**Product**
A floor-standing six-axis industrial robot arm for machine tending, part handling and light grinding. Its controller stands in a separate cabinet.

**Who needs it**
Machine shops that run the arm themselves and pay for their own repairs. An idle arm idles a machine tool too.

**Performance**
- Payload 20 kg, reach 1,722 mm from the column axis to the wrist centre.
- Wrist moments: 42 N m on axes 4 and 5, 20 N m on axis 6.
- Speed: at least 140°/s on axes 1 to 3 and 320°/s on axes 4 to 6.
- Column swing: at least 150° each way.
- Repeatability: ±0.1 mm.

**Fit**
- Mass: 250 kg at most, so that a shop hoist can place it.
- Stands on a 400 mm square pedestal, on four M16 anchors on a 290 mm square.
- Tool face to ISO 9409-1-50-4-M6.
- One compressed-air line led through the arm to the elbow.
- All lines to the cabinet unplug at the base.

**Environment and safety**
- IP65, against coolant and grinding dust; 0 to 40 °C.
- Holds its position when power fails.
- Axes 1 to 3 are stopped mechanically if control fails.

**Upkeep**
- Parts with a short life and cables can be changed on site without taking the axes apart.
- Axis positions are kept while the power is off.

**Business**
- 300 a year.
- Middle price: buyers compare purchase price and repair bills together.
- We have a general machine shop with sheet-metal work, gear cutting and painting. Regular suppliers offer castings, forgings, mouldings, heat treatment, grinding, electronics and drive parts.

---

## What the load asks of each axis

The worst static case is the arm stretched out level. The shoulder axis (J2) stands 140 mm ahead of the column axis (J1). The upper arm is 790 mm. The forearm is 783 mm long and lies 120 mm above the elbow axis (J3), so reach is 140 + 790 + √(783² + 120²) = 1,722 mm. The tool face lies 115 mm beyond the wrist centre.

Held at the tool face, the payload alone puts 200 N × 1.697 m = 339 N m on J2. With the arm's own weight I estimate 945 N m on J2 and 315 N m on J3, still to be tested.

The wrist moments set how far out a load may sit. 42 N m / 200 N is 210 mm from the J5 axis, or 95 mm in front of the tool face. A load centred there adds 200 N × 0.095 m = 19 N m to J2 and J3, which makes 964 and 334 N m. 20 N m / 200 N is 100 mm off the J6 axis.

## Where the weight and the cables go

| Choice | Taken | Alternative | Why it loses |
|---|---|---|---|
| Shoulder | Upper arm on one side | Fork round the arm | The arm's middle lies about 180 mm to the side, so the payload twists it by only 200 N × 0.18 m = 36 N m; a fork needs a second bearing and housing |
| J2 weight | Carried by the drive | Spring balancer | The drive gives 1,213 N m against 964; a spring is one more part to service |
| J3 drive | In the elbow | At the shoulder, with a parallel link | Motor and reducer, 11.7 kg, cost J2 91 N m, already in the 945; the link adds joints and limits travel |
| Wrist motors | Two in the forearm | Behind the elbow, with nested shafts | They cost J3 about 16 N m; nested shafts would fill the hollow J4 that carries the leads |
| J1 motor | Beside the axis, through spur gears | On the axis | It would block the cable way |

## Six drives

Continuous torque is motor torque × ratio × assumed efficiency, or the reducer's rating where that is lower.

| Axis | Motor | Ratio | Gives, N m | Needs, N m |
|---|---|---|---|---|
| J1 | 2 kW, 6.4 N m | 121.7 | 623 | acceleration only |
| J2 | 3 kW, 9.8 N m | 145.6 | 1,213 | 964 |
| J3 | 1.5 kW, 4.9 N m | 121 | 412 | 334 |
| J4 | 400 W, 1.27 N m | 80 | 51 | 42 |
| J5 | 400 W, 1.27 N m | 80 | 44 | 42 + wrist |
| J6 | 200 W, 0.64 N m | 50 | 21 | 20 |

J1 to J3 use cycloidal reducers with their own main bearings. J4 to J6 use strain-wave reducers, which are light. J4's gear set has no output bearing, so a 70 × 100 × 13 crossed-roller bearing carries the forearm; the payload puts 200 N × 0.72 m = 144 N m on it.

J2's peak is 3,060 N m. Eighteen M10 screws hold the arm to its output. At 45 kN each and friction of 0.15, they hold 0.15 × 45 kN × (12 × 66 + 6 × 48 mm) = 7,290 N m. With J1 turned by 45°, the same peak acts across the 410 mm diagonal of the anchor square and pulls 3,060 / 0.41 = 7.5 kN on one anchor. The arm's thrust at the shoulder, 515 mm up, must still be added.

HTD 5M belts, 9 mm wide, drive the wrist axes. Only the motor pulleys have flanges, so a belt slides on to the driven pulley from the side. J6 passes its drive along the J5 axis and through a pair of mitre gears. Pitching the wrist therefore turns J6 by a fiftieth, which the controller corrects.

## Stiff iron below, light aluminium above

The upper arm is a closed iron box with two 60 mm openings, which also carry its casting core. In aluminium the same walls would bend about 2.4 times as much. From the elbow outward every kilogram loads J2 and J3, so the housings there are aluminium. The neck is an 80 mm tube with a 42 mm bore; the payload stresses it by 134 N m / 46,400 mm³ = 2.9 MPa, so stiffness and room for its screws set the size.

| Pieces | Material | Process | What it asks of the shape |
|---|---|---|---|
| Base, turret, upper arm | Ductile iron | Sand casting, milling | Draft, 3 mm stock on seats, openings for cores |
| Elbow housing, forearm, wrist body | Aluminium A356, T6 | Sand casting, milling | The same |
| Side covers, rear cap | Aluminium A356 | Sand casting, milling | Flat rim, faced in one cut |
| Neck, J4 housing, J4 input cap, bearing cap | Aluminium 6061-T6 | Turning, drilling | Round seats on one axis |
| End plate | Aluminium 6061-T6 | Milling | Work from two faces |
| J4 shaft | 42CrMo4 | Turning, drilling | Lead-in for the seal |
| Cable tube, trunnion, cartridge, bevel shafts, tool flange | Steel C45 | Turning; bevel shafts also hardened and ground | Lead-ins where seals pass |
| J1 gears | 16MnCr5 | Turning, hobbing, case hardening | Room for the hob to run out |
| Pulleys | Aluminium 7075-T6 | Turning, milled grooves | One end open to the cutter |
| Most covers, brackets, motor plates | Steel S235 | Laser cutting, some bending | Constant thickness |
| J1 stop horn | 450 HB wear steel | Laser cutting, drilling | Flat profile |
| Cable liners | Acetal | Turning | Smooth bore |

At 300 a year, sand patterns pay and steel casting dies would not.

## Stopping a runaway axis

J2 and J3 meet urethane buffers about 2° past their travel. J1 meets a steel horn at 175.5°. Its neck is meant to be weaker than the turret's rib, so that the horn bends and is replaced, and the casting is spared; no sum shows this yet.

## Leads through turning joints

Two connectors on the base take power and signals. The motor leads, an air hose and an earth wire rise through a 48 mm liner in the hollow J1. About 1 m of their length lies between two glands, which spreads the twist. Conduits cross J2 and J3. Two connectors at the elbow part the wrist harness from the main one. The J4 belt encircles that harness, so its sockets unscrew from the elbow cover and a new belt goes on over them. A 6 mm air hose ends at the elbow.

The encoder battery board has places for two packs' plugs; the sockets and their diodes aren't in the model yet. The new pack goes in before the old one comes out.

## Building it up

The turret goes on the base on a trestle, is screwed from below and closed with the floor cover. The J2 drive, the J1 motor, the upper arm and the elbow with its J3 and J4 drives follow, then neck, forearm and wrist. The J5 and J6 motors with their belts, the harness, grease and covers come last. A two-pin gauge across each joint sets its zero.

J1 to J3 and the mitre gears have outside grease holes. The J4 and J6 reducers have none and must be opened for fresh grease.

## Check against the brief

- **Reach:** met, 1,722 mm.
- **Payload 20 kg:** J2 and J3 have about 26% and 23% in hand on estimated weights, with the load centred 95 mm in front of the tool face; to be tested.
- **Wrist moments:** the wrist's own weight adds about 4 kg × 9.81 × 0.05 m = 2 N m to the 42 on J4 and J5. J4 gives 51 N m: met. J5 gives 44 N m, so nothing is left over in continuous duty, and acceleration draws on its 96 N m peak; it needs a duty cycle worked out to average at most 44 N m, or a stronger reducer, and is to be tested. J6 gives 21 N m against 20, which rests on the assumed efficiency; to be tested. If it falls short, the 400 W motor fits the same plate, but it would reach 1.5 mm into the J5 belt, so room must be made for it.
- **Speed:** set at 165 to 170°/s on J1 to J3, 360°/s on J4 and J5, and 600°/s on J6. The motors then turn at 3,400 to 5,000 rpm, above their rated speed of about 3,000. Their torque there must be read from the maker's curves. To be tested.
- **Column swing:** met, 175° each way.
- **Repeatability:** to be tested. The J1 gears are hobbed and hardened but not ground. Their 0.2 mm backlash gives 0.2 / 96 / 36.75 × 1,722 = 0.1 mm at full reach, half the allowed band.
- **Mass:** the budget is 220 kg; my sum of the links is 231 kg, 5% over it. Both are below 250 kg, the larger by only 8% on an estimate; to be weighed, and the iron castings thinned if it is over.
- **Pedestal and anchors:** met. The foot is 350 mm square, the connectors reach 190 mm from the centre against 200, and the anchors stand on a 290 mm square.
- **Tool face:** met, ISO 9409-1-50-4-M6.
- **Air and unplugging:** met. There is no spare signal line for a gripper.
- **IP65:** covers, shafts and cable entries have gaskets, seals or glands; to be tested.
- **0 to 40 °C:** the J1 liner's press fit is lost below about 5 °C, so a barb holds it. Drive heating is to be tested.
- **Power failure:** every motor has a brake. J2's must hold 964 / 145.6 = 6.6 N m; to be tested.
- **Mechanical stops:** fitted on J1 to J3; each axis's energy at full speed must be worked out against its buffer or horn, then tested. The J1 horn serves once.
- **Upkeep:** belts, cables and batteries are laid out to be changed without opening an axis; to be tested. Grease misses this: J4 and J6 must be opened and J5 is sealed. They need grease holes, or proof that the grease lasts as long as the reducer.
- **Axis positions:** met, a battery keeps them while the power is off: 2 × 2.4 Ah / 0.2 mA = 24,000 h. Unplugging an encoder lead loses that axis's position, which the gauge restores.
- **Price:** not costed; drives, castings and spare parts must be priced before release. The heavy sections of the castings need risers or chills, which the first pours must prove.

design.py (build123d, millimetres) builds the pieces and their assembly, and ends with product, the parts list, where each made piece names the folder of its shop programs. Its other words: bodies: what moves as one, the first standing still; joins: how the copies of a body hold; joints: a tree, each at 0 in the pose drawn; couples: gears, screws, belts and cables; cables: drawn only; order: each copy with the way it comes from, and how far; show: about six seconds of the product at work; stands: false if it is held, hung or bolted down; mounted: what a wall, door or bench holds; yearly: how many are made in a year; spec: the ratings, loads, sizes and flows of such a product; drives: what moves each axis; tools: tool points with their payload. Part 1 of 5:

FILE: design.py
"""Six-axis industrial arm, 20 kg payload, 1,722 mm reach. The arm points to -x; the upper arm stands on the -y side."""

import functools
import math
from bisect import bisect
from itertools import accumulate
from types import SimpleNamespace as Sizes

from build123d import *


# ---------------------------------------------------------------- planes and patterns
def up(z, x=0, y=0):
    return Plane((x, y, z), (1, 0, 0), (0, 0, 1))


def down(z, x=0, y=0):
    return Plane((x, y, z), (1, 0, 0), (0, 0, -1))


def near(y, x=0, z=0):
    return Plane((x, y, z), (1, 0, 0), (0, -1, 0))


def far(y, x=0, z=0):
    return Plane((x, y, z), (1, 0, 0), (0, 1, 0))


def front(x, z=0):
    return Plane((x, 0, z), (0, 0, 1), (-1, 0, 0))


def rear(x, z=0):
    return Plane((x, 0, z), (0, 0, 1), (1, 0, 0))


def flipped(on):
    return Plane(on.origin, on.x_dir, -on.z_dir)


def turned_by(on, angle):
    return Plane(on.origin, on.x_dir.rotate(Axis((0, 0, 0), on.z_dir), angle), on.z_dir)


def shifted(on, x, y=0):
    return Plane(on.location * Pos(x, y))


def radial(on, d, angle, z=0):
    """Faces outward from the diameter d about the plane's axis."""
    return Plane(turned_by(on, angle).location * rear(d / 2, z).location)


def polar(r, angle):
    return r * math.cos(math.radians(angle)), r * math.sin(math.radians(angle))


def ring_of(d, count, start=0):
    return [polar(d / 2, start + 360 * k / count) for k in range(count)]


def grid(xs, ys):
    return [(x, y) for x in xs for y in ys]


def box(x0, x1, y0, y1, r):
    """An outline is a list of corners (x, y, radius), counter-clockwise."""
    return [(x0, y0, r), (x1, y0, r), (x1, y1, r), (x0, y1, r)]


def oblong(length, width, r):
    return box(-length / 2, length / 2, -width / 2, width / 2, r)


def mirrored(points):
    """The same points or outline, seen from the other side of their plane."""
    return [(p[0], -p[1], *p[2:]) for p in reversed(points)]


def around(items):
    return zip(items[-1:] + items, items, items[1:] + items[:1])


def inset(corners, d, least=0.0):
    """The outline moved inward by d; least is the smallest corner radius that it keeps."""
    out = []
    for a, b, c in around(corners):
        u, v = (Vector(q[0] - p[0], q[1] - p[1]).normalized() for p, q in ((a, b), (b, c)))
        shift = Vector(-u.Y - v.Y, u.X + v.X) * (d / (1 + u.dot(v)))
        out.append((b[0] + shift.X, b[1] + shift.Y, max(b[2] - math.copysign(1, u.cross(v).Z) * d, least)))
    return out


# ---------------------------------------------------------------- axes and pose
J2_X, J2_Z = -140, 515  # shoulder axis, from J1 and from the floor
ARM = 790  # J2 to J3
OFFSET = 120  # J3 to the forearm's axis
FOREARM = 783  # J3 to the wrist centre, along the forearm
HAND = 115  # wrist centre to the flange's face
ARM_Y = -135  # output faces of the J2 and J3 reducers
POSE = {"J1": 7, "J2": 26, "J3": 3, "J4": 0, "J5": 33, "J6": 0}  # from upper arm upright, forearm level
RANGE = {"J1": (-175, 175), "J2": (-142, 64), "J3": (-73, 165), "J4": (-178, 178), "J5": (-132, 132), "J6": (-720, 720)}

ON_BASE = Location()
ON_TURRET = Rot(0, 0, POSE["J1"])
ON_SHOULDER = ON_TURRET * Pos(J2_X, 0, J2_Z) * Rot(0, POSE["J2"], 0)
ON_ARM = ON_SHOULDER * Location(Plane((0, ARM_Y, 0), (0, 0, 1), (0, -1, 0)))  # x along the arm, z outward
ON_ELBOW = ON_SHOULDER * Pos(0, 0, ARM) * Rot(0, POSE["J3"], 0)
ON_FOREARM = ON_ELBOW * Pos(-FOREARM, 0, OFFSET)
ON_WRIST = ON_FOREARM * Rot(0, POSE["J5"], 0)

# ---------------------------------------------------------------- shop sizes
PITCH = {3: 0.5, 4: 0.7, 5: 0.8, 6: 1, 8: 1.25, 10: 1.5, 12: 1.75}
CLEARANCE = {3: 3.4, 4: 4.5, 5: 5.5, 6: 6.6, 8: 9, 10: 11, 12: 13.5, 16: 18}  # ISO 273, medium
COUNTERBORE = {4: 8, 5: 9.5, 6: 11, 8: 14, 10: 17.5}
CAPTIVE_WASHER = {5: (10, 1), 6: (12, 1.6)}  # ISO 10644, normal series: outside, thickness; they bridge the belts' tension slots
STOCK = 3  # machining stock on castings
LEAD_IN = 0.5  # chamfer on bores, spigots and shaft ends
RING_LEAD, LIP_LEAD = 1, (2, 3.5)  # lead-ins of 30 degrees: how wide on a bore that an O-ring enters; how wide and long on a shaft that enters a lip seal
ZERO_PIN = (4, 5)  # a pair of these holes lies side by side across each joint; a two-pin gauge enters them when the axis is at zero
SLIP = 0.03  # a spigot is this much under its H7 bore
RUN = 0.1  # play between the parts of a bought unit
GASKET, GASKET_GAP = 1.5, 1.25  # NBR sheet, and as squeezed
SHEET, PLATE_THICK = 3, 5  # covers; plates that are tapped
NIP = 0.2  # gap behind a piece that clamps a bearing ring

# ---------------------------------------------------------------- motors: AC servos with brake and absolute encoder
# Origin at the flange's face, shaft along +z; stator, brake and encoder end so far behind the face.
LARGE = dict(pilot=(95, 3), circle=115, screw=8, flange=10, frame=100, shaft=(19, 55), key=(6, 40), plug=23, cap=80)
SMALL = dict(pilot=(50, 3), circle=70, screw=4, flange=7, frame=60, shaft=(14, 30), key=(5, 22), plug=12, cap=54)
MOTOR_3000 = Sizes(watts=3000, torque=9.8, pilot=(110, 6), circle=145, screw=8, flange=12, frame=130, shaft=(24, 55), key=(8, 40), plug=23, cap=90, stator=130, brake=185, encoder=230, grams=13000)
MOTOR_2000 = Sizes(watts=2000, torque=6.4, stator=115, brake=160, encoder=200, grams=6300, **LARGE)
MOTOR_1500 = Sizes(watts=1500, torque=4.9, stator=97, brake=142, encoder=182, grams=5400, **LARGE)
MOTOR_400 = Sizes(watts=400, torque=1.27, stator=85, brake=114, encoder=136, grams=1700, **SMALL)
MOTOR_200 = Sizes(watts=200, torque=0.64, stator=65, brake=94, encoder=116, grams=1300, **SMALL)
SIGNAL_PLUG = 12
PLUGS = {23: Sizes(d=28, high=36, thread=12, outlet=24, nose=30, nose_d=17), 12: Sizes(d=15, high=27, thread=7, outlet=20, nose=30, nose_d=10)}

# ---------------------------------------------------------------- reducers
# Origin at the case's mounting face, +z toward the output. Pairs are (diameter, z); race is the span of the main bearing; grease leaves by the outlet.
J1_GEAR = Sizes(name="hollow cycloidal reducer size 100C, 36.75:1, 980 N m", ratio=36.75, back=(200, -26), flange=(250, 0, 20), front=(199, 42), out=(168, 51), race=(4, 30), hollow=64, hub=(104, -42), cam=130,
                case_holes=ring_of(232, 16, 9), case_screw=10, out_holes=ring_of(140, 12, 15), out_screw=12, out_depth=20, dowel=(8, 70), outlet=(0, -48), grams=(8500, 9500, 1500))
J2_GEAR = Sizes(name="cycloidal reducer size 125, 145.61:1, 1225 N m", ratio=145.61, back=(186, -20), flange=(221, 0, 22), front=(182, 50), out=(160, 60), race=(2, 38), hollow=0, hub=(40, -46), cam=70,
                case_holes=ring_of(204, 16, 11.25), case_screw=10, out_holes=ring_of(132, 6, 20.5) + ring_of(132, 6, 39.5) + ring_of(96, 6, 30), out_screw=10, out_depth=19, dowel=(8, 66), outlet=(-66, 0), grams=(5600, 7900, 400))
J3_GEAR = Sizes(name="cycloidal reducer size 42, 121:1, 412 N m", ratio=121, back=(130, -16), flange=(159, 0, 18), front=(128, 42), out=(112, 50), race=(2, 30), hollow=0, hub=(40, -76), cam=60,
                case_holes=ring_of(145, 16, 11.25), case_screw=6, out_holes=[polar(r, side + a) for side in (90, 270) for r, a in ((46, -30), (46, -10), (46, 10), (46, 30), (31, -15), (31, 15))], out_screw=8, out_depth=15, dowel=(6, 44), outlet=polar(44, 220), grams=(2500, 3100, 700))
J4_GEAR = Sizes(name="hollow strain wave gear set size 25, 50:1, 51 N m, without output bearing", ratio=50, back=(88, -18), flange=(110, 0, 16), front=(90, 26), out=(78, 34), race=(2, 14), hollow=29, hub=(38, -53), cam=62, recess=(40, 4),
                case_holes=ring_of(100, 8), case_screw=4, out_holes=ring_of(54, 8, 22.5), out_screw=5, out_depth=13, dowel=(4, 27), grams=(650, 550, 300))
J5_GEAR = Sizes(name="flat strain wave reducer size 25, 80:1, 44 N m, sealed, with input bearings", ratio=80, back=(80, -16), flange=(107, -8, 0), front=(86, 14), out=(67, 20), race=(-2, 8), hollow=0, hub=(14, -35), cam=60,
                case_holes=ring_of(96, 8, 22.5), case_screw=5, out_holes=ring_of(32, 6, 30), out_screw=6, out_depth=11, dowel=(4, 27), grams=(720, 500, 200))
J6_GEAR = Sizes(name="strain wave reducer size 17, 50:1, 21 N m", ratio=50, back=(63, -23), flange=(79, 0, 8), front=(62, 10), out=(52, 12), race=(-3, 5), hollow=0, hub=(30, -31.5), cam=42, recess=(20, 4),
                case_holes=ring_of(71, 6), case_screw=4, out_holes=ring_of(42, 8, 22.5), out_screw=4, out_depth=8, dowel=(3, 14), grams=(380, 200, 100))
J6_HUB = Sizes(shoulder=-14, screw=-18)  # the wave generator stops on the bevel shaft's step, and a set screw on the key holds it there
OPEN_GEARS, CAM_GAP = (J4_GEAR, J6_GEAR), 0.5  # their wave generators come loose, enter from behind, and run so far clear of the output
O_RING = Sizes(cord=2, groove=(1.5, 2.8), z=-5)  # on the reducers' pilots, the trunnion and the J1 tube; squeezed 25%
OUTLET, OUTLET_RING = 6, 12  # the grease's way through a reducer's output, and the bore of the O-ring round it
INPUT_END, BONDED_SEAL = 8, (11, 1)  # the input gears of J2 and J3 end here, under a draw bolt and its sealing washer
SPIGOT = 4  # depth of the recess that centres a link on a reducer's output
DOWEL_FLOAT = 0.5  # a dowel that clocks a link is free by so much toward the pilot and away from it
DIAMOND_PINS, DIAMOND = ("J4 dowel", "J5 dowel"), (3.2, 5.2)  # these sit in their links, and the end in the reducer is relieved to a diamond of these diagonals
DIAMOND_GRIP, DIAMOND_SEAT = 0.02, 5  # their shanks are p6 in H7, and go home in holes so deep

# ---------------------------------------------------------------- base
FOOT, FOOT_HIGH, BASE_HIGH = 350, 22, 215
BASE_FLARE = [(166, FOOT_HIGH - 2), (151, 55), (139, 105), (132, 160), (128.5, BASE_HIGH + STOCK)]  # radius, z
BASE_ROOM = [(264, -STOCK), (264, 24), (276, 55), (252, 105), (240, 146), (184, 166), (184, 188)]  # diameter, z
BASE_CEILING = 191
ANCHORS, BASE_DOWELS = grid((-145, 145), (-145, 145)), grid((-70, 70), (-162,))  # M16 anchors, 12 H7
EYE_SEATS = grid((-108, 108), (-156, 156))  # for four M12 eye bolts of 340 kg each, whose slings enclose the folded arm
J1_DRAIN = radial(up(201), 260, 90)
J1_ZERO = 120  # where the gauge goes
CONNECTOR_BOX, CONNECTOR_BOX_HIGH = box(60, 184, -102, 102, 14), 140
PANEL = rear(153, 71)  # the connector plate lies sunk in its box, with room for each lever to swing 36 outward
PANEL_OUTLINE, PANEL_WINDOW, PANEL_POCKET = oblong(118, 140, 7), oblong(90, 112, 10), oblong(120, 184, 11)
PANEL_SCREWS = grid((-52, 52), (-63, 0, 63)) + grid((0,), (-63, 63))
POWER_SOCKET = Sizes(at=(0, 34), flange=(113, 43), body=(81, 34), holes=grid((-51.5, 51.5), (-16, 16)))  # bulkhead housing of size 16B
SIGNAL_SOCKET = Sizes(at=(0, -34), flange=(93, 43), body=(59, 34), holes=grid((-41.5, 41.5), (-16, 16)))  # size 10B
SOCKETS, SOCKET_HIGH, SOCKET_DEEP = (POWER_SOCKET, SIGNAL_SOCKET), 29, 18
AIR_AT, EARTH_AT, AIR_THREAD = (16, 0), (-14, 0), 12
CLAMP_PLATE, PILLARS, PILLAR = oblong(88, 64, 8), grid((-38, 38), (0,)), 80  # holds the harness behind the connectors
BASE_BOND = down(BASE_CEILING, 53)
HATCH = far(160, 0, 84)  # battery cover
HATCH_OUTLINE, HATCH_WINDOW = oblong(126, 98, 10), oblong(98, 70, 8)
HATCH_SCREWS = grid((-56, 56), (-38, 38)) + grid((0,), (-42, 42))
BOARD, BOARD_THICK, BOARD_X, SPACER = oblong(52, 60, 3), 1.6, -19, 10
BOARD_HOLES = grid((-21.5, 21.5), (-25.5, 25.5))
PACK, PACK_X, PACK_HOLES = (30, 52, 16), 28, grid((0,), (-29.5, 29.5))
FLOOR_COVER, FLOOR_RECESS, FLOOR_SCREWS = 294, 8, ring_of(280, 6, 30)
TUBE = Sizes(d=60, bore=53, flange=(90, 6), top=345, collar=230, ring=220, holes=ring_of(78, 4, 45))  # J1 cable tube; its collar seals in the reducer's carrier
LINER = Sizes(bore=48, flange=(66, 8), press=0.08)  # keeps the leads off the steel tube
BARB = Sizes(high=0.4, start=12, land=1.5, ramp=2, groove=4, play=0.2)  # snaps into the tube, and holds the liner when the cold loosens its fit
# The horn is a crumple stop: its neck is weaker than the turret's rib, bends to take the blow, and is then replaced.
HORN_THICK, HORN_SEAT, HORN_SCREWS = 12, -114, (173, 187)
HORN = [(HORN_SEAT, 165, 1), (HORN_SEAT, 215, 1), (-134, 215, 3), (-134, 253, 3), (-149, 260, 2), (-149, 262, 0.5), (-196, 262, 3), (-196, 238, 3), (-161, 236, 6), (-152, 226, 6), (-152, 207, 8), (-130, 194, 2), (-130, 165, 2)]

# ---------------------------------------------------------------- turret
J1_SEAT = down(262)
SKIRT, SKIRT_BORE, SKIRT_Z = 264, 252, 217
DOME, DOME_TOP, DOME_EDGE = 290, 352, 26
GEAR_ROOM, GEAR_CEILING = 236, 330
MODULE, WHEEL_TEETH, PINION_TEETH, BACKLASH = 2, 96, 29, 0.1  # hobbed and hardened, where a gear maker would also grind the flanks
WHEEL = Sizes(wide=16, web=10, rim=168, bore=76, holes=ring_of(90, 6), screw=6)
PINION = Sizes(start=5, teeth=32, end=56, hub=36, washer=(28, 3))  # from the motor's face
J1_MOTOR_ANGLE = 100
J1_MOTOR = up(355, *polar(MODULE * (WHEEL_TEETH + PINION_TEETH) / 2, J1_MOTOR_ANGLE))
J1_SEAL = (60, 75, 8)  # bore, outside, width
BUSH = Sizes(d=64, flange=(69.5, 3), seat=350, long=16, press=0.05)  # takes the gland that closes the J1 tube
J1_VENT = up(345, 88, 50)  # above the gears
J2_SEAT = near(ARM_Y + J2_GEAR.out[1], J2_X, J2_Z)
J2_MOTOR = far(-20, J2_X, J2_Z)
INPUT_SEAL, INPUT_WALL = (40, 55, 8), 26  # J2 and J3
DRUM = 240
WALL_Y, WALL_THICK = -60, 22
WALL = [(-128, 338, 4), (108, 338, 4), (105, 415, 20), (-40, 560, 10), (-170, 480, 10), (-168, 380, 10)]
WINDOW = box(-42, 58, 372, 420, 18)
HAUNCH = [(-128, 300, 4), (-70, 334, 4), (-70, 450, 4), (-166, 450, 4), (-166, 350, 10)]  # carries the drum down to the dome, behind the wall
HAUNCH_SECTION = [(295, WALL_Y, 0), (455, WALL_Y, 0), (455, -22, 0), (415, -22, 20), (352, 28, 0), (295, 28, 0)]  # z, y
GUSSET_X, GUSSET_TOP, GUSSET_THICK = 80, 412, 14
NAME_PLATE, NAME_PLATE_AT = oblong(68, 38, 2), near(WALL_Y + 1, 9, 446)
NAME_PLATE_SCREWS = grid((-29, 29), (-14, 14))
LUG, LUG_SCREWS = box(-163, -139, 610, 680, 11), grid((-151,), (646, 668))
BEAK = [(100, 300, 3), (146, 296, 3), (188, 309, 2), (104, 358, 3)]
FIN, FIN_THICK = box(124, 152, 245, 274, 2), 9  # a rib under the dome's edge that meets the top of the stop horn's neck at 175.5 degrees
FRONT_BOSS, BAND, BAND_D = box(-153, -120, 272, 310, 8), box(-26, 88, 264, 298, 10), 298
GREASE_BOSS, GREASE_BOSS_HOLE = box(84, 142, 296, 334, 12), near(-104, 120, 315)
PORTS = [radial(up(280), DOME, a) for a in (-106.5, -46.5)]  # between the case screws; grease goes in here, up to the vent, and down through the reducer to the drain
STOP_ANGLE, STOP_RADIUS = 146, 137  # the buffer's face, forward of upright
BUFFER, STOP_BLOCK, STOP_SCREWS = (32, 24), (40, 32, 42), grid((29,), (-8, 8))
STOP = Plane(turned_by(J2_SEAT, 90 + STOP_ANGLE).location * Pos(STOP_RADIUS, BUFFER[1]) * Rot(0, 0, 90))
STOP_AXIS = 26
ABUTMENT = box(STOP_BLOCK[0] - 5, 86, -21, 21, 6)  # the block bears on it, so that its screws take none of the blow
# A dog is a wedge whose flanks point at an axis r away; it stands in a pocket of the arm. Its buffers meet cast lugs 2 degrees past the range
DOG = Sizes(r=121, deep=40, angle=11, high=52, sunk=6, strike=141, axis=36, screws=grid((10, 30), (0,)))
J2_DOG_ANGLE, J3_DOG_R, OVERRUN, STOP_LUG = 9, 86, 2, 31
TURRET_CLAMP = far(-20, -36, 496)
GUARD = Sizes(inside=69, start=24, end=124, radius=5, tab=24, foot=94, screws=86)  # a hood that keeps the conduit off the hot J2 motor, should it sag
GUARD_AT, GUARD_SCREWS = turned_by(J2_MOTOR, -135), [polar(GUARD.screws, a) for a in (-45, 45)]

# ---------------------------------------------------------------- upper arm: rows of x, half width, outer face, fullness
ARM_INNER, ARM_PARTING, ARM_BOW = -SPIGOT, 24, -9  # the waist bows to the rear
ARM_ROWS = [(-102, 102, 42, 4), (10, 102, 52, 4), (60, 96, 78, 3.6), (110, 85, 92, 3.4), (200, 71, 95, 3.2), (300, 64, 94, 3.2), (400, 61, 93, 3.2), (500, 60, 92, 3.2),
            (590, 62, 90, 3.2), (660, 67, 76, 3.4), (730, 75, 50, 4), (780, 79, 42, 5), (ARM + 79, 79, 42, 5)]
ARM_ROOM = [(120, 70, 30, 76), (165, 68, 30, 84), (215, 62, 9, 88), (300, 57, 9, 87), (400, 54, 9, 86), (500, 53, 9, 85), (580, 54, 9, 74), (620, 55, 9, 58), (652, 54, 9, 45)]  # x, half width, z0, z1
ARM_ROOM_COVE = 6  # the hollow is widest at least so far above its floor
HUB_FACE, SCOOP_SLOPE = 38, 24
SCOOP = [(-130, -104, 5), (34, -104, 30), (90, -58, 14), (90, 14, 14), (6, 104, 30), (-130, 104, 5)]
POCKET = [(626, -48, 8), (745, -64, 8), (745, 62, 8), (626, 2, 8)]
POCKET_RAMP = ((616, 82), (712, 26))
ARM_PAD, ARM_PAD_SCREWS = up(93, 584, -28), grid((0,), (-16, 16))
ELBOW_MARK = up(38, ARM + 63)
J3_CLOCKING = 60  # the two groups of screws lie askew
SEAT_J2, SEAT_J3, SEAT_PLUG = 25, 28, 36  # screw heads bear here, and the grease outlets are plugged here
ARM_BACK = down(ARM_INNER, 0, ARM_BOW + 1)
ARM_GLANDS, ARM_OPENING = (305, 535), 60  # the box is closed but for these two holes, which carry its core
ARM_COVER, ARM_COVER_SCREWS = oblong(88, 88, 10), grid((-34, 34), (-34, 34))
ARM_BONDS = [turned_by(down(70, x + dx, ARM_BOW + dx), turn) for x, dx, turn in zip(ARM_GLANDS, (-10, 10), (0, 180))]  # earth screws on bosses opposite the holes
DOG_SEATS = [shifted(turned_by(down(ARM_INNER + DOG.sunk, x), angle), r) for x, angle, r in ((0, J2_DOG_ANGLE, DOG.r), (ARM, 180, J3_DOG_R))]

# ---------------------------------------------------------------- elbow: rows of x, bottom, top, half width, fullness
J3_SEAT = near(ARM_Y + J3_GEAR.out[1])
J3_MOTOR = far(0)
NOSE_X, NOSE, TAIL_X, ELBOW_SIDE, ELBOW_WALL = -265, 136, -17, 70, 7
ELBOW_ROWS = [(-252, 60, 180, 60, 2), (-240, 54, 187, 64, 2), (-228, 43, 199, 66, 2.2), (-212, 27, 225, 68, 2.7), (-194, 11, 239, 69, 3.3), (-165, -6, 244, 69, 4), (-110, -25, 246, 69, 4), (-8, -30, 243, 69, 4)]
COLLAR = [(0, STOCK + 2), (NOSE + 1, STOCK + 2), (NOSE + 1, -28), (NOSE - 22, -42), (0, -42)]
J3_DRUM, MOTOR_RELIEF = 164, 58
J2_GREASE, J3_GREASE = [(0, 78)], [(62, 0)]  # the inlets, beside the motors; the outlets are in the arm's hubs
ELBOW_BOND, ELBOW_CLIP = turned_by(shifted(J3_MOTOR, 0, 62), 180), far(-52, -128, 60)
BAY = [(-184, -20, 14), (-138, -70, 60), (-82, -105, 14), (-60, -105, 10), (-60, 240, 12), (-203, 240, 34), (-203, 66, 20), (-184, 20, 20)]
BAY_WINDOW = [(-168, -12, 8), (-76, -82, 6), (-76, 146, 8), (-156, 146, 6), (-156, 228, 5), (-187, 228, 14), (-187, 68, 8), (-168, 24, 8)]
BAY_SCREWS = [(-172, -18), (-130, -60), (-70, -94), (-68, -10), (-68, 70), (-68, 150), (-70, 230), (-150, 233), (-195, 200), (-195, 130), (-192, 58)]
ELBOW_SOCKETS, ELBOW_AIR = [(-124, -4), (-144, 48)], [(-168, 92), (-140, 132)]  # the wrist harness's power and encoder connectors; air in and out
ROUND_SOCKET = Sizes(flange=(44.5, 3), holes=grid(*[(-17.45, 17.45)] * 2), thread=38.1, pitch=1.411, high=22, deep=15, plug=(44, 9, 70))  # MIL-DTL-5015, shell 24
ROUND_GASKET, ROUND_GASKET_GAP = 0.8, 0.65  # its flange gasket, and as squeezed
ELBOW_CLAMP = shifted(turned_by(far(ELBOW_SIDE), -136), 147)  # its gland points at the arm in the middle of J3's range
LID_AT, LID, LID_WINDOW = near(-88, -80, 199), oblong(116, 92, 10), oblong(100, 56, 6)
LID_SCREWS = grid((-50, 50), (-38, 38))
BAR_AT, BAR, BAR_THICK, BAR_SCREWS = near(-70, -228, 128), oblong(100, 32, 3), 10, grid((-26, -6, 40), (0,))
BAR_GROOVE, ROUND_BOSS = box(17, 21, -20, 20, 2), near(-73, -198, 84)
ELBOW_PAD, ELBOW_PAD_SCREWS = near(-74, -100, 122), grid((-14.5, 14.5), (0,))
ELBOW_BOSSES = [box(-248, -222, 170, 195, 5), box(-166, -136, 220, 253, 5), box(-96, -68, 220, 258, 5), box(-221, -197, 22, 50, 6)]
CAP_AT, CAP, CAP_DEEP, CAP_WINDOW = rear(TAIL_X, 178), oblong(112, 114, 16), 38, box(-22, 50, -41, 41, 10)
CAP_ROOM = [(-51, -38, 7), (-36, -38, 6), (-36, -52, 7), (36, -52, 7), (36, -38, 6), (51, -38, 7)]  # half of it, round the screw bosses
CAP_SCREWS, CAP_SEAT = grid((-44, 44), (-48, 48)), 12
CAP_SLOPE = Plane((34, 0, CAP_DEEP), z_dir=(3, 0, 2))  # its top falls away to the rear
J4_FACE = front(NOSE_X, OFFSET)
J4_SEAT, J4_SHIM = J4_FACE.offset(-30), 0.5  # the shim is picked from 0.2 to 0.8, so that the flexspline stands at its right depth
J4_BEARING, J4_SEAL, RETAINER = (70, 100, 13), (80, 95, 10), (114, 5)
RETAINER_SCREWS = ring_of(107, 16, 11.25)  # clamp the bearing's split outer ring in its housing; their heads lie between the gear set's screws
J4_PILOT, J4_PLAY = 3, 0.06  # the bearing's housing enters the nose so far, with this play, and the gear set's seat is cut in the same clamping
J4_RECESS = 12  # the nose's bore clears the retainer and its screws
J4_HOUSING, J4_HOUSING_SCREWS = 30, ring_of(124, 8, 22.5)
J4_JOURNAL = 4  # the bearing begins so far before the nose
J4_FLANGE, NECK_Z, NECK_SCREWS = (128, 8), 39, ring_of(104, 8, 22.5)
J4_TUBE = Sizes(d=27, bore=23, flange=(39.8, 3), long=122)
INPUT_BEARINGS, INPUT_SHOULDERS = (3, -24), (43, 48)  # two sealed 6808 carry J4's wave generator and shut its grease in: where they begin, and what their rings bear on
INPUT_CAP = Sizes(d=86, thick=9, pilot=2, play=0.2, holes=ring_of(75, 4, 45), thread=9)
J4_MOTOR = front(-165, OFFSET + 72)
BRACKET = Sizes(wide=64, foot_y=55, foot=62, radius=6, slots=(20, 52))
TURRET_BRACKET, ELBOW_BRACKET = (Sizes(wide=62, foot_y=y, foot=32, radius=6, screws=grid((-22, 22), (22,))) for y in (35, 135))  # for the conduits' glands

# ---------------------------------------------------------------- neck, forearm and wrist
NECK, NECK_BORE, NECK_SPIGOT, NECK_END_SCREWS = 80, 42, 52, ring_of(66, 8, 22.5)
END_X, END_PLATE, END_THICK = 361, oblong(146, 146, 12), 14
END_SCREWS, FLANGE_X = grid((-56, -20, 20, 56), (-66, 66)), 346  # they go in from the front, along the forearm's sides
NECK_LONG = FOREARM + NOSE_X - NECK_Z - END_X - END_THICK
END_DOWEL = (5, 50)
HALF_HIGH, SIDE, FORK, THROAT = 73, 58, 44, 125
FOREARM_ROOM, SIDE_WINDOW = box(THROAT + 8, 341, -66, 66, 10), box(138, 328, -34, 34, 10)
FOREARM_CLIP = turned_by(down(56, 240, 17), 90)
COVER = [(-HALF_HIGH, -HALF_HIGH, HALF_HIGH), (338, -HALF_HIGH, 24), (338, HALF_HIGH, 24), (-HALF_HIGH, HALF_HIGH, HALF_HIGH)]
COVER_RIM, COVER_FLANGE, COVER_DEEP, COVER_WALL = 12, 5.5, 37, 4
CROWN, CROWN_RAMP = 5, (45, 90)  # the cover stands higher over the wrist
COVER_SCREWS = grid((15, 120, 225, 312), (-67, 67)) + grid((332,), (-24, 24)) + [polar(67, 150), polar(67, 210)]
BELLY_AT, BELLY, BELLY_WINDOW = down(-77, 255), oblong(160, 92, 10), oblong(130, 62, 10)
BELLY_SCREWS = grid((-70, 0, 70), (-39, 39))
J5_SEAT = far(-SIDE)
J5_MOTOR, J6_MOTOR = near(-SIDE, 265), far(SIDE, 175)  # belts 630 and 450 long
MOTOR_PLATE, PLATE_SCREWS, SLOT = oblong(60, 96, 8), grid((-15, 15), (-41, 41)), 6
WRIST_HUB, WRIST_NOSE, WRIST_SIDE, WRIST_FLOOR = 96, 82, 40, 31  # the cast nose swings 3 clear of the cast cheeks
J6_SEAT = front(-91)
J6_ZERO = 135  # where the gauge goes
WRIST_PLUGS = [radial(far(0), WRIST_HUB, a) for a in (-40, 40)]  # inlet and vent for the mitre gears' grease
CARTRIDGE = Sizes(d=46, start=30, flange=(62, 6), holes=ring_of(54, 4, 45))  # from the wrist centre
TRUNNION = Sizes(ring=35, flange=10, sunk=4.5, journal=52, nose=38, end=67)
BEVEL_SHIM = 0.5  # picked from 0.3 to 0.7 for each gear, to set contact and backlash
MITRE = Sizes(module=1.5, teeth=20, wide=6, spiral=35, backlash=0.08, bore=10, hub=25, back=28, screw=23)
BEVEL = Sizes(start=13, bearings=(30, 45), nut=(25, 5), end=87, keys=((MITRE.bore, 3, 14.5, 26.5), (14, 5, 69, 85)))  # keys to DIN 6885
BEVEL_BEARING, WRIST_BEARING = (15, 28, 7), (40, 52, 7)  # 6902 and 6808
WRIST_SEAL, CROSS_SEAL = (65, 80, 8), (14, 28, 7)
BEARING_CAP = Sizes(spigot=WRIST_SEAL[1], d=100, thick=6, play=0.5, holes=ring_of(90, 6))  # the reducer locates the wrist, and this bearing floats
TOOL = Sizes(d=63, recess=(31.5, 6), holes=ring_of(50, 4), pin=polar(25, 45))  # ISO 9409-1-50-4-M6

# ---------------------------------------------------------------- belts HTD 5M and harness
BELT = Sizes(pitch=5, wide=9, back=1.6, line=0.57, tooth=(3.05, 2.06), plane=23)  # plane: the belt's middle, from the motor's face
GROOVE = Sizes(deep=2.2, root=1.6, flank=6, tip=0.5)  # the pulley's groove for that tooth: radii, and the flanks' flare in degrees
FEW, MANY = 20, 32
PULLEY = Sizes(wide=11, hub=30, flange=(37, 1.5), start=6, seat=24, press=0.08)
LEAD, POWER_LEAD = 6, 10
# The cap of a gland squeezes its insert on every lead. All fourteen pass the two main glands; J3's power lead and nine thin ones go on through the conduits.
MAIN_GLAND = Sizes(thread=50, flats=55, high=45, nut=60, thick=ring_of(13, 3), thin=ring_of(31, 11))
CONDUIT_GLAND = Sizes(thread=40, flats=46, high=55, nut=50, thick=[(0, 0)], thin=ring_of(21, 9))
GLAND_THREAD, GLAND_PITCH, CONDUIT, CONDUIT_GRIP = 14, 1.5, 34.5, 25
CLIP, EARTH_LUG = Sizes(bore=15, band=2, wide=12, reach=17), Sizes(thick=1, barrel=7, reach=20)


# ---------------------------------------------------------------- features
FEATURES = []  # what the last piece was built from, in order; its cam.py programs these


def note(kind, on, **sizes):
    FEATURES.append(Sizes(kind=kind, on=on, **sizes))


def arcs(corners):
    """Where each corner's arc begins, its middle, and where it ends."""
    out = []
    for a, b, c in around(corners):
        p = Vector(b[:2])
        u, v = (Vector(a[:2]) - p).normalized(), (Vector(c[:2]) - p).normalized()
        half = math.radians(u.get_angle(v)) / 2
        leg = b[2] / math.tan(half)
        out.append((p + u * leg, p + (u + v).normalized() * (b[2] / math.sin(half) - b[2]), p + v * leg))
    return out


def sketch(corners, on=Plane.XY):
    edges = []
    for _, (a, m, b), (c, _, _) in around(arcs(corners)):
        if (b - a).length > 1e-6:
            edges.append(Edge.make_three_point_arc(a, m, b))
        if (c - b).length > 1e-6:
            edges.append(Edge.make_line(b, c))
    return Face(Wire(edges)).moved(on.location)


def slab(corners, on, high, mode=Mode.ADD):
    extrude(sketch(corners, on), abs(high), dir=on.z_dir * math.copysign(1, high), mode=mode)


def pad(corners, on, high, edge=0, draft=1.5, mode=Mode.ADD):
    """A cast shape that rises from the plane with draft, its far edge rounded."""
    if high < 0:
        corners, on, high = mirrored(corners), flipped(on), -high
    with BuildPart() as shape:
        extrude(sketch(corners), high, taper=draft)
        if edge:
            fillet(shape.edges().group_by(Axis.Z)[-1], edge)
    add(shape.part.moved(on.location), mode=mode)


def spun(profile):
    """A solid of revolution about z from points (diameter, z)."""
    return Solid.revolve(Face(Wire.make_polygon([(d / 2, 0, z) for d, z in profile])), 360, Axis.Z)


def revolved(profile, on=Plane.XY, mode=Mode.ADD, at=((0, 0),)):
    shape = spun(profile)
    add([shape.moved(on.location * Pos(x, y)) for x, y in at], mode=mode)


def rod(d, z0, z1, on=Plane.XY, mode=Mode.ADD, at=((0, 0),), bore=0):
    revolved([(bore, z0), (d, z0), (d, z1), (bore, z1)], on, mode, at)


def turned(profile, edge=LEAD_IN):
    """A turned piece: its profile runs up the outside and down the bore; square outside corners get a lead-in."""
    points = []
    for a, b, c in around(profile):
        u, v = Vector((b[0] - a[0]) / 2, b[1] - a[1]).normalized(), Vector((c[0] - b[0]) / 2, c[1] - b[1]).normalized()
        square = b[0] > 0 and u.cross(v).Z > 0.999
        points += [(b[0] - 2 * edge * u.X, b[1] - edge * u.Y), (b[0] + 2 * edge * v.X, b[1] + edge * v.Y)] if square else [b]
    revolved(points)
    note("turn", Plane.XY, profile=points)


def plate(corners, thick):
    slab(corners, Plane.XY, thick)
    note("plate", up(thick), corners=corners, depth=thick)


def pocketed(on, corners, depth):
    slab(corners, on, -depth, Mode.SUBTRACT)
    note("pocket", on, corners=corners, depth=depth)


def faced(on, corners, above=STOCK + 2):
    """Mills away what stands above the plane within the outline."""
    slab(corners, on, above, Mode.SUBTRACT)
    note("pocket", on.offset(above), corners=corners, depth=above)


def spotted(on, d, at=((0, 0),), above=STOCK + 2):
    rod(d, 0, above, on, Mode.SUBTRACT, at)
    note("bore", on.offset(above), at=at, d=d, depth=above, fit=False)


def bored(on, d, depth, fit=True, ring=False):
    """A round seat, H7 and with a lead-in if something fits in it; the lead-in is long if an O-ring has to pass it."""
    wide, angle = (RING_LEAD, 30) if ring else (LEAD_IN, 45)
    mouth = [(d, -wide / math.tan(math.radians(angle))), (d + 2 * wide, 0)] if fit else [(d, 0)]
    revolved([(0, -depth), (d, -depth), *mouth, (0, 0)], on, Mode.SUBTRACT)
    note("bore", on, at=((0, 0),), d=d, depth=depth, fit=fit and (wide, angle))


def point(d, depth):
    """The end of a hole: a drill's point of 140 degrees."""
    return [(0, -depth - d / 2 * math.tan(math.radians(20))), (d, -depth)]


def drilled(on, at, d, depth, counterbore=None):
    mouth = [(d, -counterbore[1]), (counterbore[0], -counterbore[1]), (counterbore[0], 0)] if counterbore else [(d, 0)]
    revolved([*point(d, depth), *mouth, (0, 0)], on, Mode.SUBTRACT, at)
    note("drill", on, at=at, d=d, depth=depth, counterbore=counterbore)


def cleared(on, at, screw, depth, sunk=0):
    """Clearance holes right through, counterbored if the heads are sunk."""
    drilled(on, at, CLEARANCE[screw], depth + 0.5, (COUNTERBORE[screw], sunk) if sunk else None)


def tapped(on, at, screw, depth, pitch=None, beyond=None):
    pitch = pitch or PITCH[screw]
    core, drill = round(screw - pitch + 1e-6, 1), depth + (beyond or 3 * pitch)
    revolved([*point(core, drill), (core, -depth), (screw, -depth), (screw, 0), (0, 0)], on, Mode.SUBTRACT, at)
    note("tap", on, at=at, d=screw, pitch=pitch, depth=depth, core=core, drill=drill)


def tapped_through(on, at, screw, thick):
    tapped(on, at, screw, thick + 2.2 * PITCH[screw], beyond=1.7 * PITCH[screw])


def reamed(on, at, d, depth):
    revolved([*point(d - 0.2, depth + 1), (d - 0.2, -depth), (d, -depth), (d, 0), (0, 0)], on, Mode.SUBTRACT, at)
    note("ream", on, at=at, d=d, depth=depth, core=d - 0.2, drill=depth + 1)


def dowel_slot(on, dowel, depth):
    """A radial slot for a dowel (diameter, radius): its flanks clock the link, and the pilot alone centres it."""
    wide = dowel[0] + SLIP
    pocketed(shifted(on, dowel[1]), oblong(wide + 2 * DOWEL_FLOAT, wide, wide / 2), depth)


def zero_hole(on, depth=ZERO_PIN[1]):
    """Drilled flat-bottomed and reamed, in a jig that locates on the joint's dowel."""
    rod(ZERO_PIN[0], -depth, 0.5, on, Mode.SUBTRACT)
    note("gauge", on, at=((0, 0),), d=ZERO_PIN[0], depth=depth, core=ZERO_PIN[0] - 0.2)


def plug_hole(on, at, through):
    """A way for grease, tapped M10 x 1 for a plug or nipple."""
    tapped(on, at, 10, 10, pitch=1, beyond=through - 10)


def ring_groove(d, z):
    deep, wide = O_RING.groove
    rod(d + 2, z - wide / 2, z + wide / 2, bore=d - 2 * deep, mode=Mode.SUBTRACT)


def lip_lead(d, z, way):
    """A shaft's end at z, tapered for a lip seal; the shaft runs on from it in the given way."""
    wide, long = LIP_LEAD
    return [(d - 2 * wide, z), (d, z + way * long)][::way]


def hexagon(flats, z0, z1):
    extrude(Face(Wire.make_polygon([(*p, z0) for p in ring_of(flats / math.cos(math.pi / 6), 6, 30)])), z1 - z0, dir=(0, 0, 1))


def key_top(d, wide):
    """DIN 6885: the key stands so far from the axis, and the hub's keyway 0.3 further."""
    return d / 2 + {3: 1.2, 5: 2, 6: 2.5, 8: 3}[wide]


def keyway(d, wide, z0, z1):
    slab(box(0, key_top(d, wide) + 0.3, -wide / 2, wide / 2, 0), up(z0), z1 - z0, Mode.SUBTRACT)
    note("keyway", up(z1), wide=wide, to=key_top(d, wide) + 0.3, depth=z1 - z0)


def key(d, wide, z0, z1):
    slab(box(z0, z1, -wide / 2, wide / 2, wide / 2), rear(key_top(d, wide)), -min(wide, 5))


def toothed(edges, d, z0, z1):
    """Cuts all that lies between a toothed outline and the diameter d."""
    extrude(Face(Wire.make_circle(d / 2), [Wire(edges)]).moved(Pos(0, 0, z0)), z1 - z0, dir=(0, 0, 1), mode=Mode.SUBTRACT)


def hobbed(count, z0, z1):
    """Involute teeth of 20 degrees, one of them on +x."""
    pitch, angle, step = MODULE * count / 2, math.radians(20), 360 / count
    base, tip, root = pitch * math.cos(angle), pitch + 1.1 * MODULE, pitch - 1.25 * MODULE
    roll = lambda a: math.tan(a) - a
    half = lambda r: math.degrees((math.pi * MODULE - BACKLASH * 2) / 4 / pitch + roll(angle) - roll(math.acos(min(base / r, 1))))
    foot, edges = pitch - 0.8 * MODULE, []
    for a in (k * step for k in range(count)):
        rise, fall = ([polar(r, a + side * half(r)) for r in (foot, pitch, tip)] for side in (-1, 1))
        gap = [fall[0], polar(root, a + half(foot) + 0.08 * step), polar(root, a + step - half(foot) - 0.08 * step), polar(foot, a + step - half(foot))]
        edges += [Edge.make_three_point_arc(*rise), Edge.make_line(rise[2], fall[2]), Edge.make_three_point_arc(*fall[::-1]), *(Edge.make_line(p, q) for p, q in zip(gap, gap[1:]))]
    toothed(edges, 2 * tip + 4, z0, z1)
    note("teeth", up(z1), count=count, depth=z1 - z0)


# ---------------------------------------------------------------- lofted bodies
def section(x, y0, y1, z0, z1, n, mid, slope):
    """The outline across X at x: y0 to y1 wide at height mid, z0 to z1 high, of fullness n (above, below); both halves lean in by the draft."""
    y, half, edges = (y0 + y1) / 2, (y1 - y0) / 2, []
    for high, power in zip((z1 - mid, z0 - mid), n):
        lean = min(slope * abs(high), 0.6 * half)
        turns = [k * math.pi / 400 for k in range(401)]
        rise = [abs(math.sin(t)) ** (2 / power) if 0 < k < 400 else 0 for k, t in enumerate(turns)]
        fine = [(y + (half - lean * r) * math.copysign(abs(math.cos(t)) ** (2 / power), math.cos(t)), mid + high * r) for t, r in zip(turns, rise)]
        run = [0, *accumulate(math.dist(a, b) for a, b in zip(fine, fine[1:]))]
        spots = [(bisect(run, s := run[-1] * k / 16) - 1, s) for k in range(1, 16)]
        inner = [[p + (q - p) * (s - run[i]) / (run[i + 1] - run[i]) for p, q in zip(fine[i], fine[i + 1])] for i, s in spots]
        ways = [Vector(0, -lean, way * high).normalized() * (run[-1] / 16) for way in (1, -1)]
        edges.append(Edge.make_spline([Vector(x, *p) for p in (fine[0], *inner, fine[-1])], ways, parameters=list(range(17)), scale=False))
    return Wire(edges)


def barrel(row, depth):
    """Rows that close an end as a barrel about z."""
    x, y0, y1, z0, z1, n, mid = row
    steps = [(f, 1 - (1 - f) ** 4 * 1.3) for f in (0.12, 0.2, 0.3, 0.4, 0.5, 0.6, 0.7, 0.8, 0.87, 0.93, 0.97, 0.99, 1)]
    return [(x + depth * (1 - math.sqrt(1 - f * f)), y0 * f, y1 * f, mid + (z0 - mid) * g, mid + (z1 - mid) * g, n, mid) for f, g in steps]


def even(rows):
    """Rows at even steps, on curves that pass through the given ones and never overshoot them."""
    flat = [(*r[:5], *r[5], r[6]) for r in rows]
    steps = [math.hypot(b[0] - a[0], max(abs(v - u) for u, v in zip(a[1:5], b[1:5]))) for a, b in zip(flat, flat[1:])]
    rates = [[(v - u) / h for u, v in zip(a, b)] for a, b, h in zip(flat, flat[1:], steps)]
    slopes = [rates[0], *([2 * p * q / (p + q) if p * q > 0 else 0 for p, q in zip(a, b)] for a, b in zip(rates, rates[1:])), rates[-1]]
    out, count = [], min(max(round(sum(steps) / 15), 20), 48)
    for i in range(count):
        s, k = i * sum(steps) / (count - 1), 0
        while k < len(steps) - 1 and s > steps[k]:
            s, k = s - steps[k], k + 1
        t, h = s / steps[k], steps[k]
        r = [(1 + 2 * t) * (1 - t) ** 2 * a + t * (1 - t) ** 2 * h * p + t * t * (3 - 2 * t) * b + t * t * (t - 1) * h * q for a, b, p, q in zip(flat[k], flat[k + 1], slopes[k], slopes[k + 1])]
        out.append((*r[:5], (r[5], r[6]), r[7]))
    return out


def lofted(rows, on=Plane.XY, draft=1.5):
    """A smooth solid along X through rows (x, y0, y1, z0, z1, n, mid), parted at z = mid."""
    rows = even(rows)
    pairs = [(rows[max(k - 1, 0)], rows[min(k + 1, len(rows) - 1)]) for k in range(len(rows))]
    steep = [min(math.hypot(1, max(abs(b[1] - a[1]), abs(b[2] - a[2])) / (b[0] - a[0])), 4) for a, b in pairs]
    return Solid.make_loft([section(*r, math.tan(math.radians(draft)) * s).moved(on.location) for r, s in zip(rows, steep)])


# ---------------------------------------------------------------- castings: each is its skin less its core, then machined
@functools.cache
def base_skin():
    with BuildPart() as skin:
        pad(oblong(FOOT, FOOT, 16), up(-STOCK), FOOT_HIGH + STOCK, edge=3)
        with BuildSketch(Plane.XZ):
            with BuildLine():
                Spline(*BASE_FLARE)
                Polyline(BASE_FLARE[-1], (0, BASE_FLARE[-1][1]), (0, BASE_FLARE[0][1]), BASE_FLARE[0])
            make_face()
        revolve(axis=Axis.Z)
        pad(CONNECTOR_BOX, up(-STOCK), CONNECTOR_BOX_HIGH + STOCK, edge=8)
        pad(box(-68, 68, 80, HATCH.origin.Y + 6, 12), up(FOOT_HIGH - 2), 120, edge=6)  # battery bay
    return skin.part


@functools.cache
def base_core():
    with BuildPart() as core:
        revolved([(0, -STOCK), *BASE_ROOM, (TUBE.d - 6, BASE_ROOM[-1][1]), (TUBE.d - 6, BASE_HIGH + STOCK), (0, BASE_HIGH + STOCK)])
        slab(PANEL_WINDOW, PANEL.offset(-60), 95)
        slab(HATCH_WINDOW, HATCH.offset(-70), 78)
    return core.part


def make_base():
    with BuildPart() as base:
        add(base_skin())
        add(base_core(), mode=Mode.SUBTRACT)
        faced(down(0), oblong(FOOT + 60, FOOT + 60, 12))
        bored(down(0), FLOOR_COVER + 2, FLOOR_RECESS, fit=False)
        tapped(down(FLOOR_RECESS), FLOOR_SCREWS, 5, 9)
        spotted(down(BASE_CEILING), 170)
        tapped(down(BASE_CEILING), TUBE.holes, 5, 10)
        tapped(BASE_BOND, ((0, 0),), 5, 10.5)
        spotted(up(BASE_HIGH), 280)
        bored(up(BASE_HIGH), J1_GEAR.out[0], SPIGOT)
        seat = up(BASE_HIGH - SPIGOT)
        bored(seat, J1_GEAR.hollow + 2, seat.origin.Z - BASE_CEILING + 1, fit=False)
        cleared(seat, J1_GEAR.out_holes, J1_GEAR.out_screw, seat.origin.Z - BASE_CEILING + STOCK)
        dowel_slot(seat, J1_GEAR.dowel, 11)
        drilled(seat, mirrored([J1_GEAR.outlet]), OUTLET, seat.origin.Z - J1_DRAIN.origin.Z)
        plug_hole(J1_DRAIN, ((0, 0),), J1_DRAIN.origin.Y + J1_GEAR.outlet[1] + OUTLET / 2 + 1)
        zero_hole(radial(up(203), 259, J1_ZERO))
        spotted(up(FOOT_HIGH - 2), 36, ANCHORS)
        spotted(up(FOOT_HIGH - 2), 32, EYE_SEATS)
        tapped_through(down(0), EYE_SEATS, 12, FOOT_HIGH - 2)
        cleared(down(0), ANCHORS, 16, FOOT_HIGH)
        reamed(down(0), mirrored(BASE_DOWELS), 12, FOOT_HIGH + 1)
        faced(PANEL, PANEL_POCKET, above=34)
        tapped(PANEL, PANEL_SCREWS, 5, 7.5)
        faced(HATCH, inset(HATCH_OUTLINE, -8), above=7)
        tapped(HATCH, HATCH_SCREWS, 5, 10)
        faced(front(HORN_SEAT), box(158, 226, -HORN_THICK / 2 - 0.1, HORN_THICK / 2 + 0.1, 5.5), above=19)
        tapped(front(HORN_SEAT), grid(HORN_SCREWS, (0,)), 6, 13)
    return base.part


def struck(on, angle, r, side):
    """Where a lug stands when the buffer on one side of a dog meets it; the dog lies at this angle, r from the plane's axis."""
    apex = shifted(turned_by(on, angle), r - DOG.r)
    return shifted(turned_by(apex, side * DOG.angle), DOG.strike, side * (BUFFER[1] + STOP_LUG / 2))


@functools.cache
def turret_skin():
    seat_z, motor = J1_SEAT.origin.Z, J1_MOTOR.origin
    with BuildPart() as band:  # stands out between the grease ports
        pad(BAND, near(0), BAND_D / 2 + 4, draft=2)
        rod(BAND_D, seat_z, DOME_TOP, mode=Mode.INTERSECT)
    with BuildPart() as haunch:
        for side in (1, -1):
            pad(HAUNCH, near(0), side * (WALL_Y + 10))
        slab(HAUNCH_SECTION, front(0), DRUM, Mode.INTERSECT)
    with BuildPart() as skin:
        with BuildSketch(Plane.XZ):
            add(sketch([(0, SKIRT_Z - STOCK - 5, 0), (SKIRT / 2, SKIRT_Z - STOCK, 0), (SKIRT / 2, seat_z - 6, 3), (DOME / 2, seat_z + 2, 6), (DOME / 2, DOME_TOP - 8, DOME_EDGE), (0, DOME_TOP, 0)]))
        revolve(axis=Axis.Z)
        pad(box(motor.X - 62, motor.X + 62, 272, motor.Z + STOCK + 5, 14), near(0), -(motor.Y + 60), edge=8)  # houses the J1 pinion
        pad(GREASE_BOSS, near(0), -GREASE_BOSS_HOLE.origin.Y, edge=5, draft=3)
        add(band.part)
        rod(BUSH.d + 20, GEAR_CEILING, BUSH.seat + 11)
        for side in (1, -1):
            pad(FRONT_BOSS, near(0), side * 26, edge=5, draft=3)
            pad(BEAK, near(0), side * 24, edge=2)
            pad(FIN, near(0), side * FIN_THICK / 2)
        # The shoulder wall, with its drum, lug, the stops for both ends of J2, its haunch and a gusset
        pad(WALL, near(WALL_Y + WALL_THICK), WALL_THICK, edge=3)
        pad(LUG, near(WALL_Y + WALL_THICK), WALL_THICK - 2, edge=2)
        revolved([(0, STOCK), (DRUM - 8, STOCK), (DRUM - 2, -1), (DRUM, -30), (DRUM - 52, -55 - STOCK), (0, -55 - STOCK)], J2_SEAT)
        pad(box(-2, 44, -19, 19, 8), STOP.offset(-35), 35 + STOCK, edge=2)
        pad(ABUTMENT, STOP.offset(J2_SEAT.origin.Y), STOP_AXIS + 10 - J2_SEAT.origin.Y, edge=3)
        pad(box(-20, 16, -STOP_LUG / 2, STOP_LUG / 2, 4), struck(near(WALL_Y + 4, J2_X, J2_Z), 90 - RANGE["J2"][1] - OVERRUN - J2_DOG_ANGLE, DOG.r, -1), 57, edge=2)
        pad(oblong(68, 28, 6), TURRET_CLAMP.offset(-22), 22 + STOCK)
        add(haunch.part)
        slab([(338, WALL_Y + 10, 0), (GUSSET_TOP, WALL_Y + 10, 0), (GUSSET_TOP, WALL_Y + 26, 0), (338, 4, 0)], front(GUSSET_X + GUSSET_THICK / 2), GUSSET_THICK)
    return skin.part

@functools.cache
def turret_cores():
    """The gear room under the dome, the room behind the J2 reducer, and the window."""
    seat_z, pilot = J1_SEAT.origin.Z, J1_GEAR.back[0]
    with BuildPart() as gears:
        revolved([(0, SKIRT_Z - 12), (SKIRT_BORE - 6, SKIRT_Z - 12), (SKIRT_BORE - 6, seat_z - STOCK), (pilot - 6, seat_z - STOCK), (pilot - 6, seat_z + 10), (pilot + 6, seat_z + 14), (pilot + 6, seat_z + 28), (DOME - 28, seat_z + 34),
                  (DOME - 28, GEAR_CEILING - 10), (GEAR_ROOM, GEAR_CEILING), (TUBE.d - 4, GEAR_CEILING), (TUBE.d - 4, DOME_TOP + 14), (0, DOME_TOP + 14)])
        rod(74, 288 - J1_MOTOR.origin.Z, -12, J1_MOTOR)
    with BuildPart() as drum:
        floor = J2_SEAT.origin.Y - J2_MOTOR.origin.Y + INPUT_WALL + STOCK
        revolved([(0, -60), (40, -60), (40, floor), (J2_GEAR.back[0] - 6, floor), (J2_GEAR.back[0] - 6, STOCK + 1), (0, STOCK + 1)], J2_SEAT)
        pad(WINDOW, near(WALL_Y - 1), -WALL_THICK - 2, draft=2)
    return gears.part, drum.part


def motor_seat(on, motor, wall, depth):
    """The pilot, the shaft's way and the four tapped holes for a large motor."""
    bored(on, motor.pilot[0], motor.pilot[1] + 1)
    bored(on, *wall, fit=False)
    tapped(on, ring_of(motor.circle, 4, 45), motor.screw, depth)


def reducer_seat(on, gear, floor, depth):
    """The pilot, the input's seal seat and the ring of tapped holes for the J2 or J3 reducer."""
    bored(on, gear.back[0], 2 - gear.back[1], ring=True)
    spotted(on.offset(-floor), 100, above=STOCK + 1)
    bored(on.offset(-floor), INPUT_SEAL[1], INPUT_SEAL[2])
    tapped(on, gear.case_holes, gear.case_screw, depth)


def foot_screws(bracket):
    return [(x, 0) for x, _ in bracket.screws]


def make_turret():
    with BuildPart() as turret:
        add(turret_skin())
        add(turret_cores(), mode=Mode.SUBTRACT)
        spotted(down(SKIRT_Z), SKIRT + 20)
        bored(down(SKIRT_Z), SKIRT_BORE, J1_SEAT.origin.Z - SKIRT_Z, fit=False)
        bored(J1_SEAT, J1_GEAR.back[0], 14, ring=True)
        tapped(J1_SEAT, J1_GEAR.case_holes, J1_GEAR.case_screw, 18, beyond=2.5)
        spotted(down(GEAR_CEILING + 1), 100, above=2)
        bored(down(GEAR_CEILING + 1), *J1_SEAL[1:])
        seal_floor = GEAR_CEILING + 1 + J1_SEAL[2]
        bored(down(seal_floor), BUSH.flange[0] + 0.5, BUSH.seat - seal_floor, fit=False)
        bored(down(BUSH.seat), BUSH.d, BUSH.long - 2)
        spotted(J1_VENT, 18)
        plug_hole(J1_VENT, ((0, 0),), J1_VENT.origin.Z - GEAR_CEILING + 1)
        faced(J1_MOTOR, oblong(108, 108, 11), above=9)
        motor_seat(J1_MOTOR, MOTOR_2000, (80, 26), 13)
        spotted(J2_SEAT, DRUM + 6)
        faced(STOP, box(-14, STOP_BLOCK[0], -32, 32, 11), above=STOP_AXIS + 12)
        tapped(STOP, STOP_SCREWS, 8, 16)
        reducer_seat(J2_SEAT, J2_GEAR, J2_MOTOR.origin.Y - J2_SEAT.origin.Y - INPUT_WALL, 21)
        faced(NAME_PLATE_AT, inset(NAME_PLATE, -2, 5.5), above=2)
        tapped(NAME_PLATE_AT, NAME_PLATE_SCREWS, 3, 7)
        spotted(near(WALL_Y + 3), 16, LUG_SCREWS, above=2)
        tapped(near(WALL_Y + 3), LUG_SCREWS, 8, 12, beyond=2.5)
        spotted(J2_MOTOR, DRUM - 40)
        motor_seat(J2_MOTOR, MOTOR_3000, (46, INPUT_WALL), 16)
        plug_hole(J2_MOTOR, J2_GREASE, INPUT_WALL + STOCK + 1)
        tapped(GUARD_AT, GUARD_SCREWS, 5, 11)
        faced(TURRET_CLAMP, oblong(76, 36, 11))
        tapped(TURRET_CLAMP, foot_screws(TURRET_BRACKET), 6, 13)
        for port in PORTS:
            plug_hole(port, ((0, 0),), 45)
        tapped(GREASE_BOSS_HOLE, ((0, 0),), 6, 9)
        zero_hole(radial(up(226), SKIRT, J1_ZERO), (SKIRT - SKIRT_BORE) / 2 + 1)
        zero_hole(radial(J2_SEAT, DRUM - 1, 180, -12))
    return turret.part


def bow(x):
    return ARM_BOW * math.sin(math.pi * min(max((x - 10) / (ARM - 20), 0), 1))


@functools.cache
def arm_skin():
    rows = [(x, bow(x) - half, bow(x) + half, ARM_INNER - STOCK, top, (n, 6), ARM_PARTING) for x, half, top, n in ARM_ROWS]
    (x0, z0), (x1, z1) = POCKET_RAMP
    with BuildPart() as pocket:
        pad(POCKET, up(100), z1 - 101, draft=5)
        split(bisect_by=Plane((x0, 0, z0), z_dir=(z0 - z1, 0, x1 - x0)))
        revolved([(0, 0), (168, 0), (152, 110), (0, 110)], up(0, ARM), Mode.SUBTRACT)
    with BuildPart() as skin:
        add(lofted(barrel(rows[0], ARM_ROWS[0][1]) + rows[1:-1] + barrel(rows[-1], -ARM_ROWS[-1][1])[::-1]))
        pad(inset(SCOOP, -62 * math.tan(math.radians(SCOOP_SLOPE)), 32), up(HUB_FACE + 62), -62, edge=4, draft=SCOOP_SLOPE, mode=Mode.SUBTRACT)
        add(pocket.part, mode=Mode.SUBTRACT)
        pad(oblong(34, 66, 13), ARM_PAD.offset(-32), 34, draft=6)
    return skin.part


@functools.cache
def arm_core():
    with BuildPart() as core:
        add(lofted([(x, bow(x) - half, bow(x) + half, z0, z1, (3.2, 5), max(ARM_PARTING + 2, z0 + ARM_ROOM_COVE)) for x, half, z0, z1 in ARM_ROOM]))
        rod(ARM_OPENING, -22, STOCK + 1, ARM_BACK, at=grid(ARM_GLANDS, (0,)))
        for bond in ARM_BONDS:
            revolved([(0, -22), (26, -22), (16, 0), (0, 0)], bond, Mode.SUBTRACT)
    return core.part


J3_OUTPUT = turned_by(up(0, ARM), J3_CLOCKING)


def dog_outline():
    narrow, wide = ((DOG.r + x) * math.tan(math.radians(DOG.angle)) for x in (0, DOG.deep))
    return [(0, -narrow, 5), (DOG.deep, -wide, 5), (DOG.deep, wide, 5), (0, narrow, 5)]


def make_upper_arm():
    with BuildPart() as arm:
        add(arm_skin())
        add(arm_core(), mode=Mode.SUBTRACT)
        faced(down(ARM_INNER), box(-115, ARM + 92, -115, 115, 11))
        for hub, gear, seat in ((up(0), J2_GEAR, SEAT_J2), (J3_OUTPUT, J3_GEAR, SEAT_J3)):
            bored(flipped(hub).offset(SPIGOT), gear.out[0], SPIGOT)
            dowel_slot(flipped(hub), gear.dowel, 11)
            cleared(hub.offset(52), gear.out_holes, gear.out_screw, 52, sunk=52 - seat)
            spotted(hub.offset(SEAT_PLUG), 16, [gear.outlet], above=12)
            plug_hole(hub.offset(SEAT_PLUG), [gear.outlet], SEAT_PLUG + 0.5)
        for x, bond in zip(ARM_GLANDS, ARM_BONDS):
            tapped(shifted(ARM_BACK, x), ARM_COVER_SCREWS, 5, 8.5, beyond=1.5)
            tapped(bond, ((0, 0),), 5, 10.5)
        for seat in DOG_SEATS:
            pocketed(seat.offset(DOG.sunk), inset(dog_outline(), -0.1), DOG.sunk)
            tapped(seat, DOG.screws, 12, 21, beyond=3)
        zero_hole(radial(up(ARM_PARTING), 2 * ARM_ROWS[0][1], 90, -6))
        zero_hole(radial(up(ARM_PARTING, ARM), 2 * ARM_ROWS[-1][1], -90, -6))
        faced(ARM_PAD, oblong(44, 80, 11))
        tapped(ARM_PAD, ARM_PAD_SCREWS, 6, 10)
        spotted(ELBOW_MARK, 14, above=6)
        tapped(ELBOW_MARK, ((0, 0),), 6, 10)
    return arm.part


def elbow_rows(wall=0):
    """Seen from the side the elbow's rows are lofted in the plane near(0): bottom to top lies across, the width along the pull."""
    rows = []
    for a, (x, bottom, top, half, n), c in around(ELBOW_ROWS):
        a, c = (a if a[0] < x else (x, bottom, top)), (c if c[0] > x else (x, bottom, top))
        low, high = (wall * math.hypot(1, (c[i] - a[i]) / (c[0] - a[0])) for i in (1, 2))
        rows.append((x, bottom + low, top - high, wall - half, half - wall, (n, n), 0))
    return rows


J3_LUGS = [struck(near(-50), end + side * OVERRUN - 90, J3_DOG_R, side) for end, side in zip(RANGE["J3"], (-1, 1))]
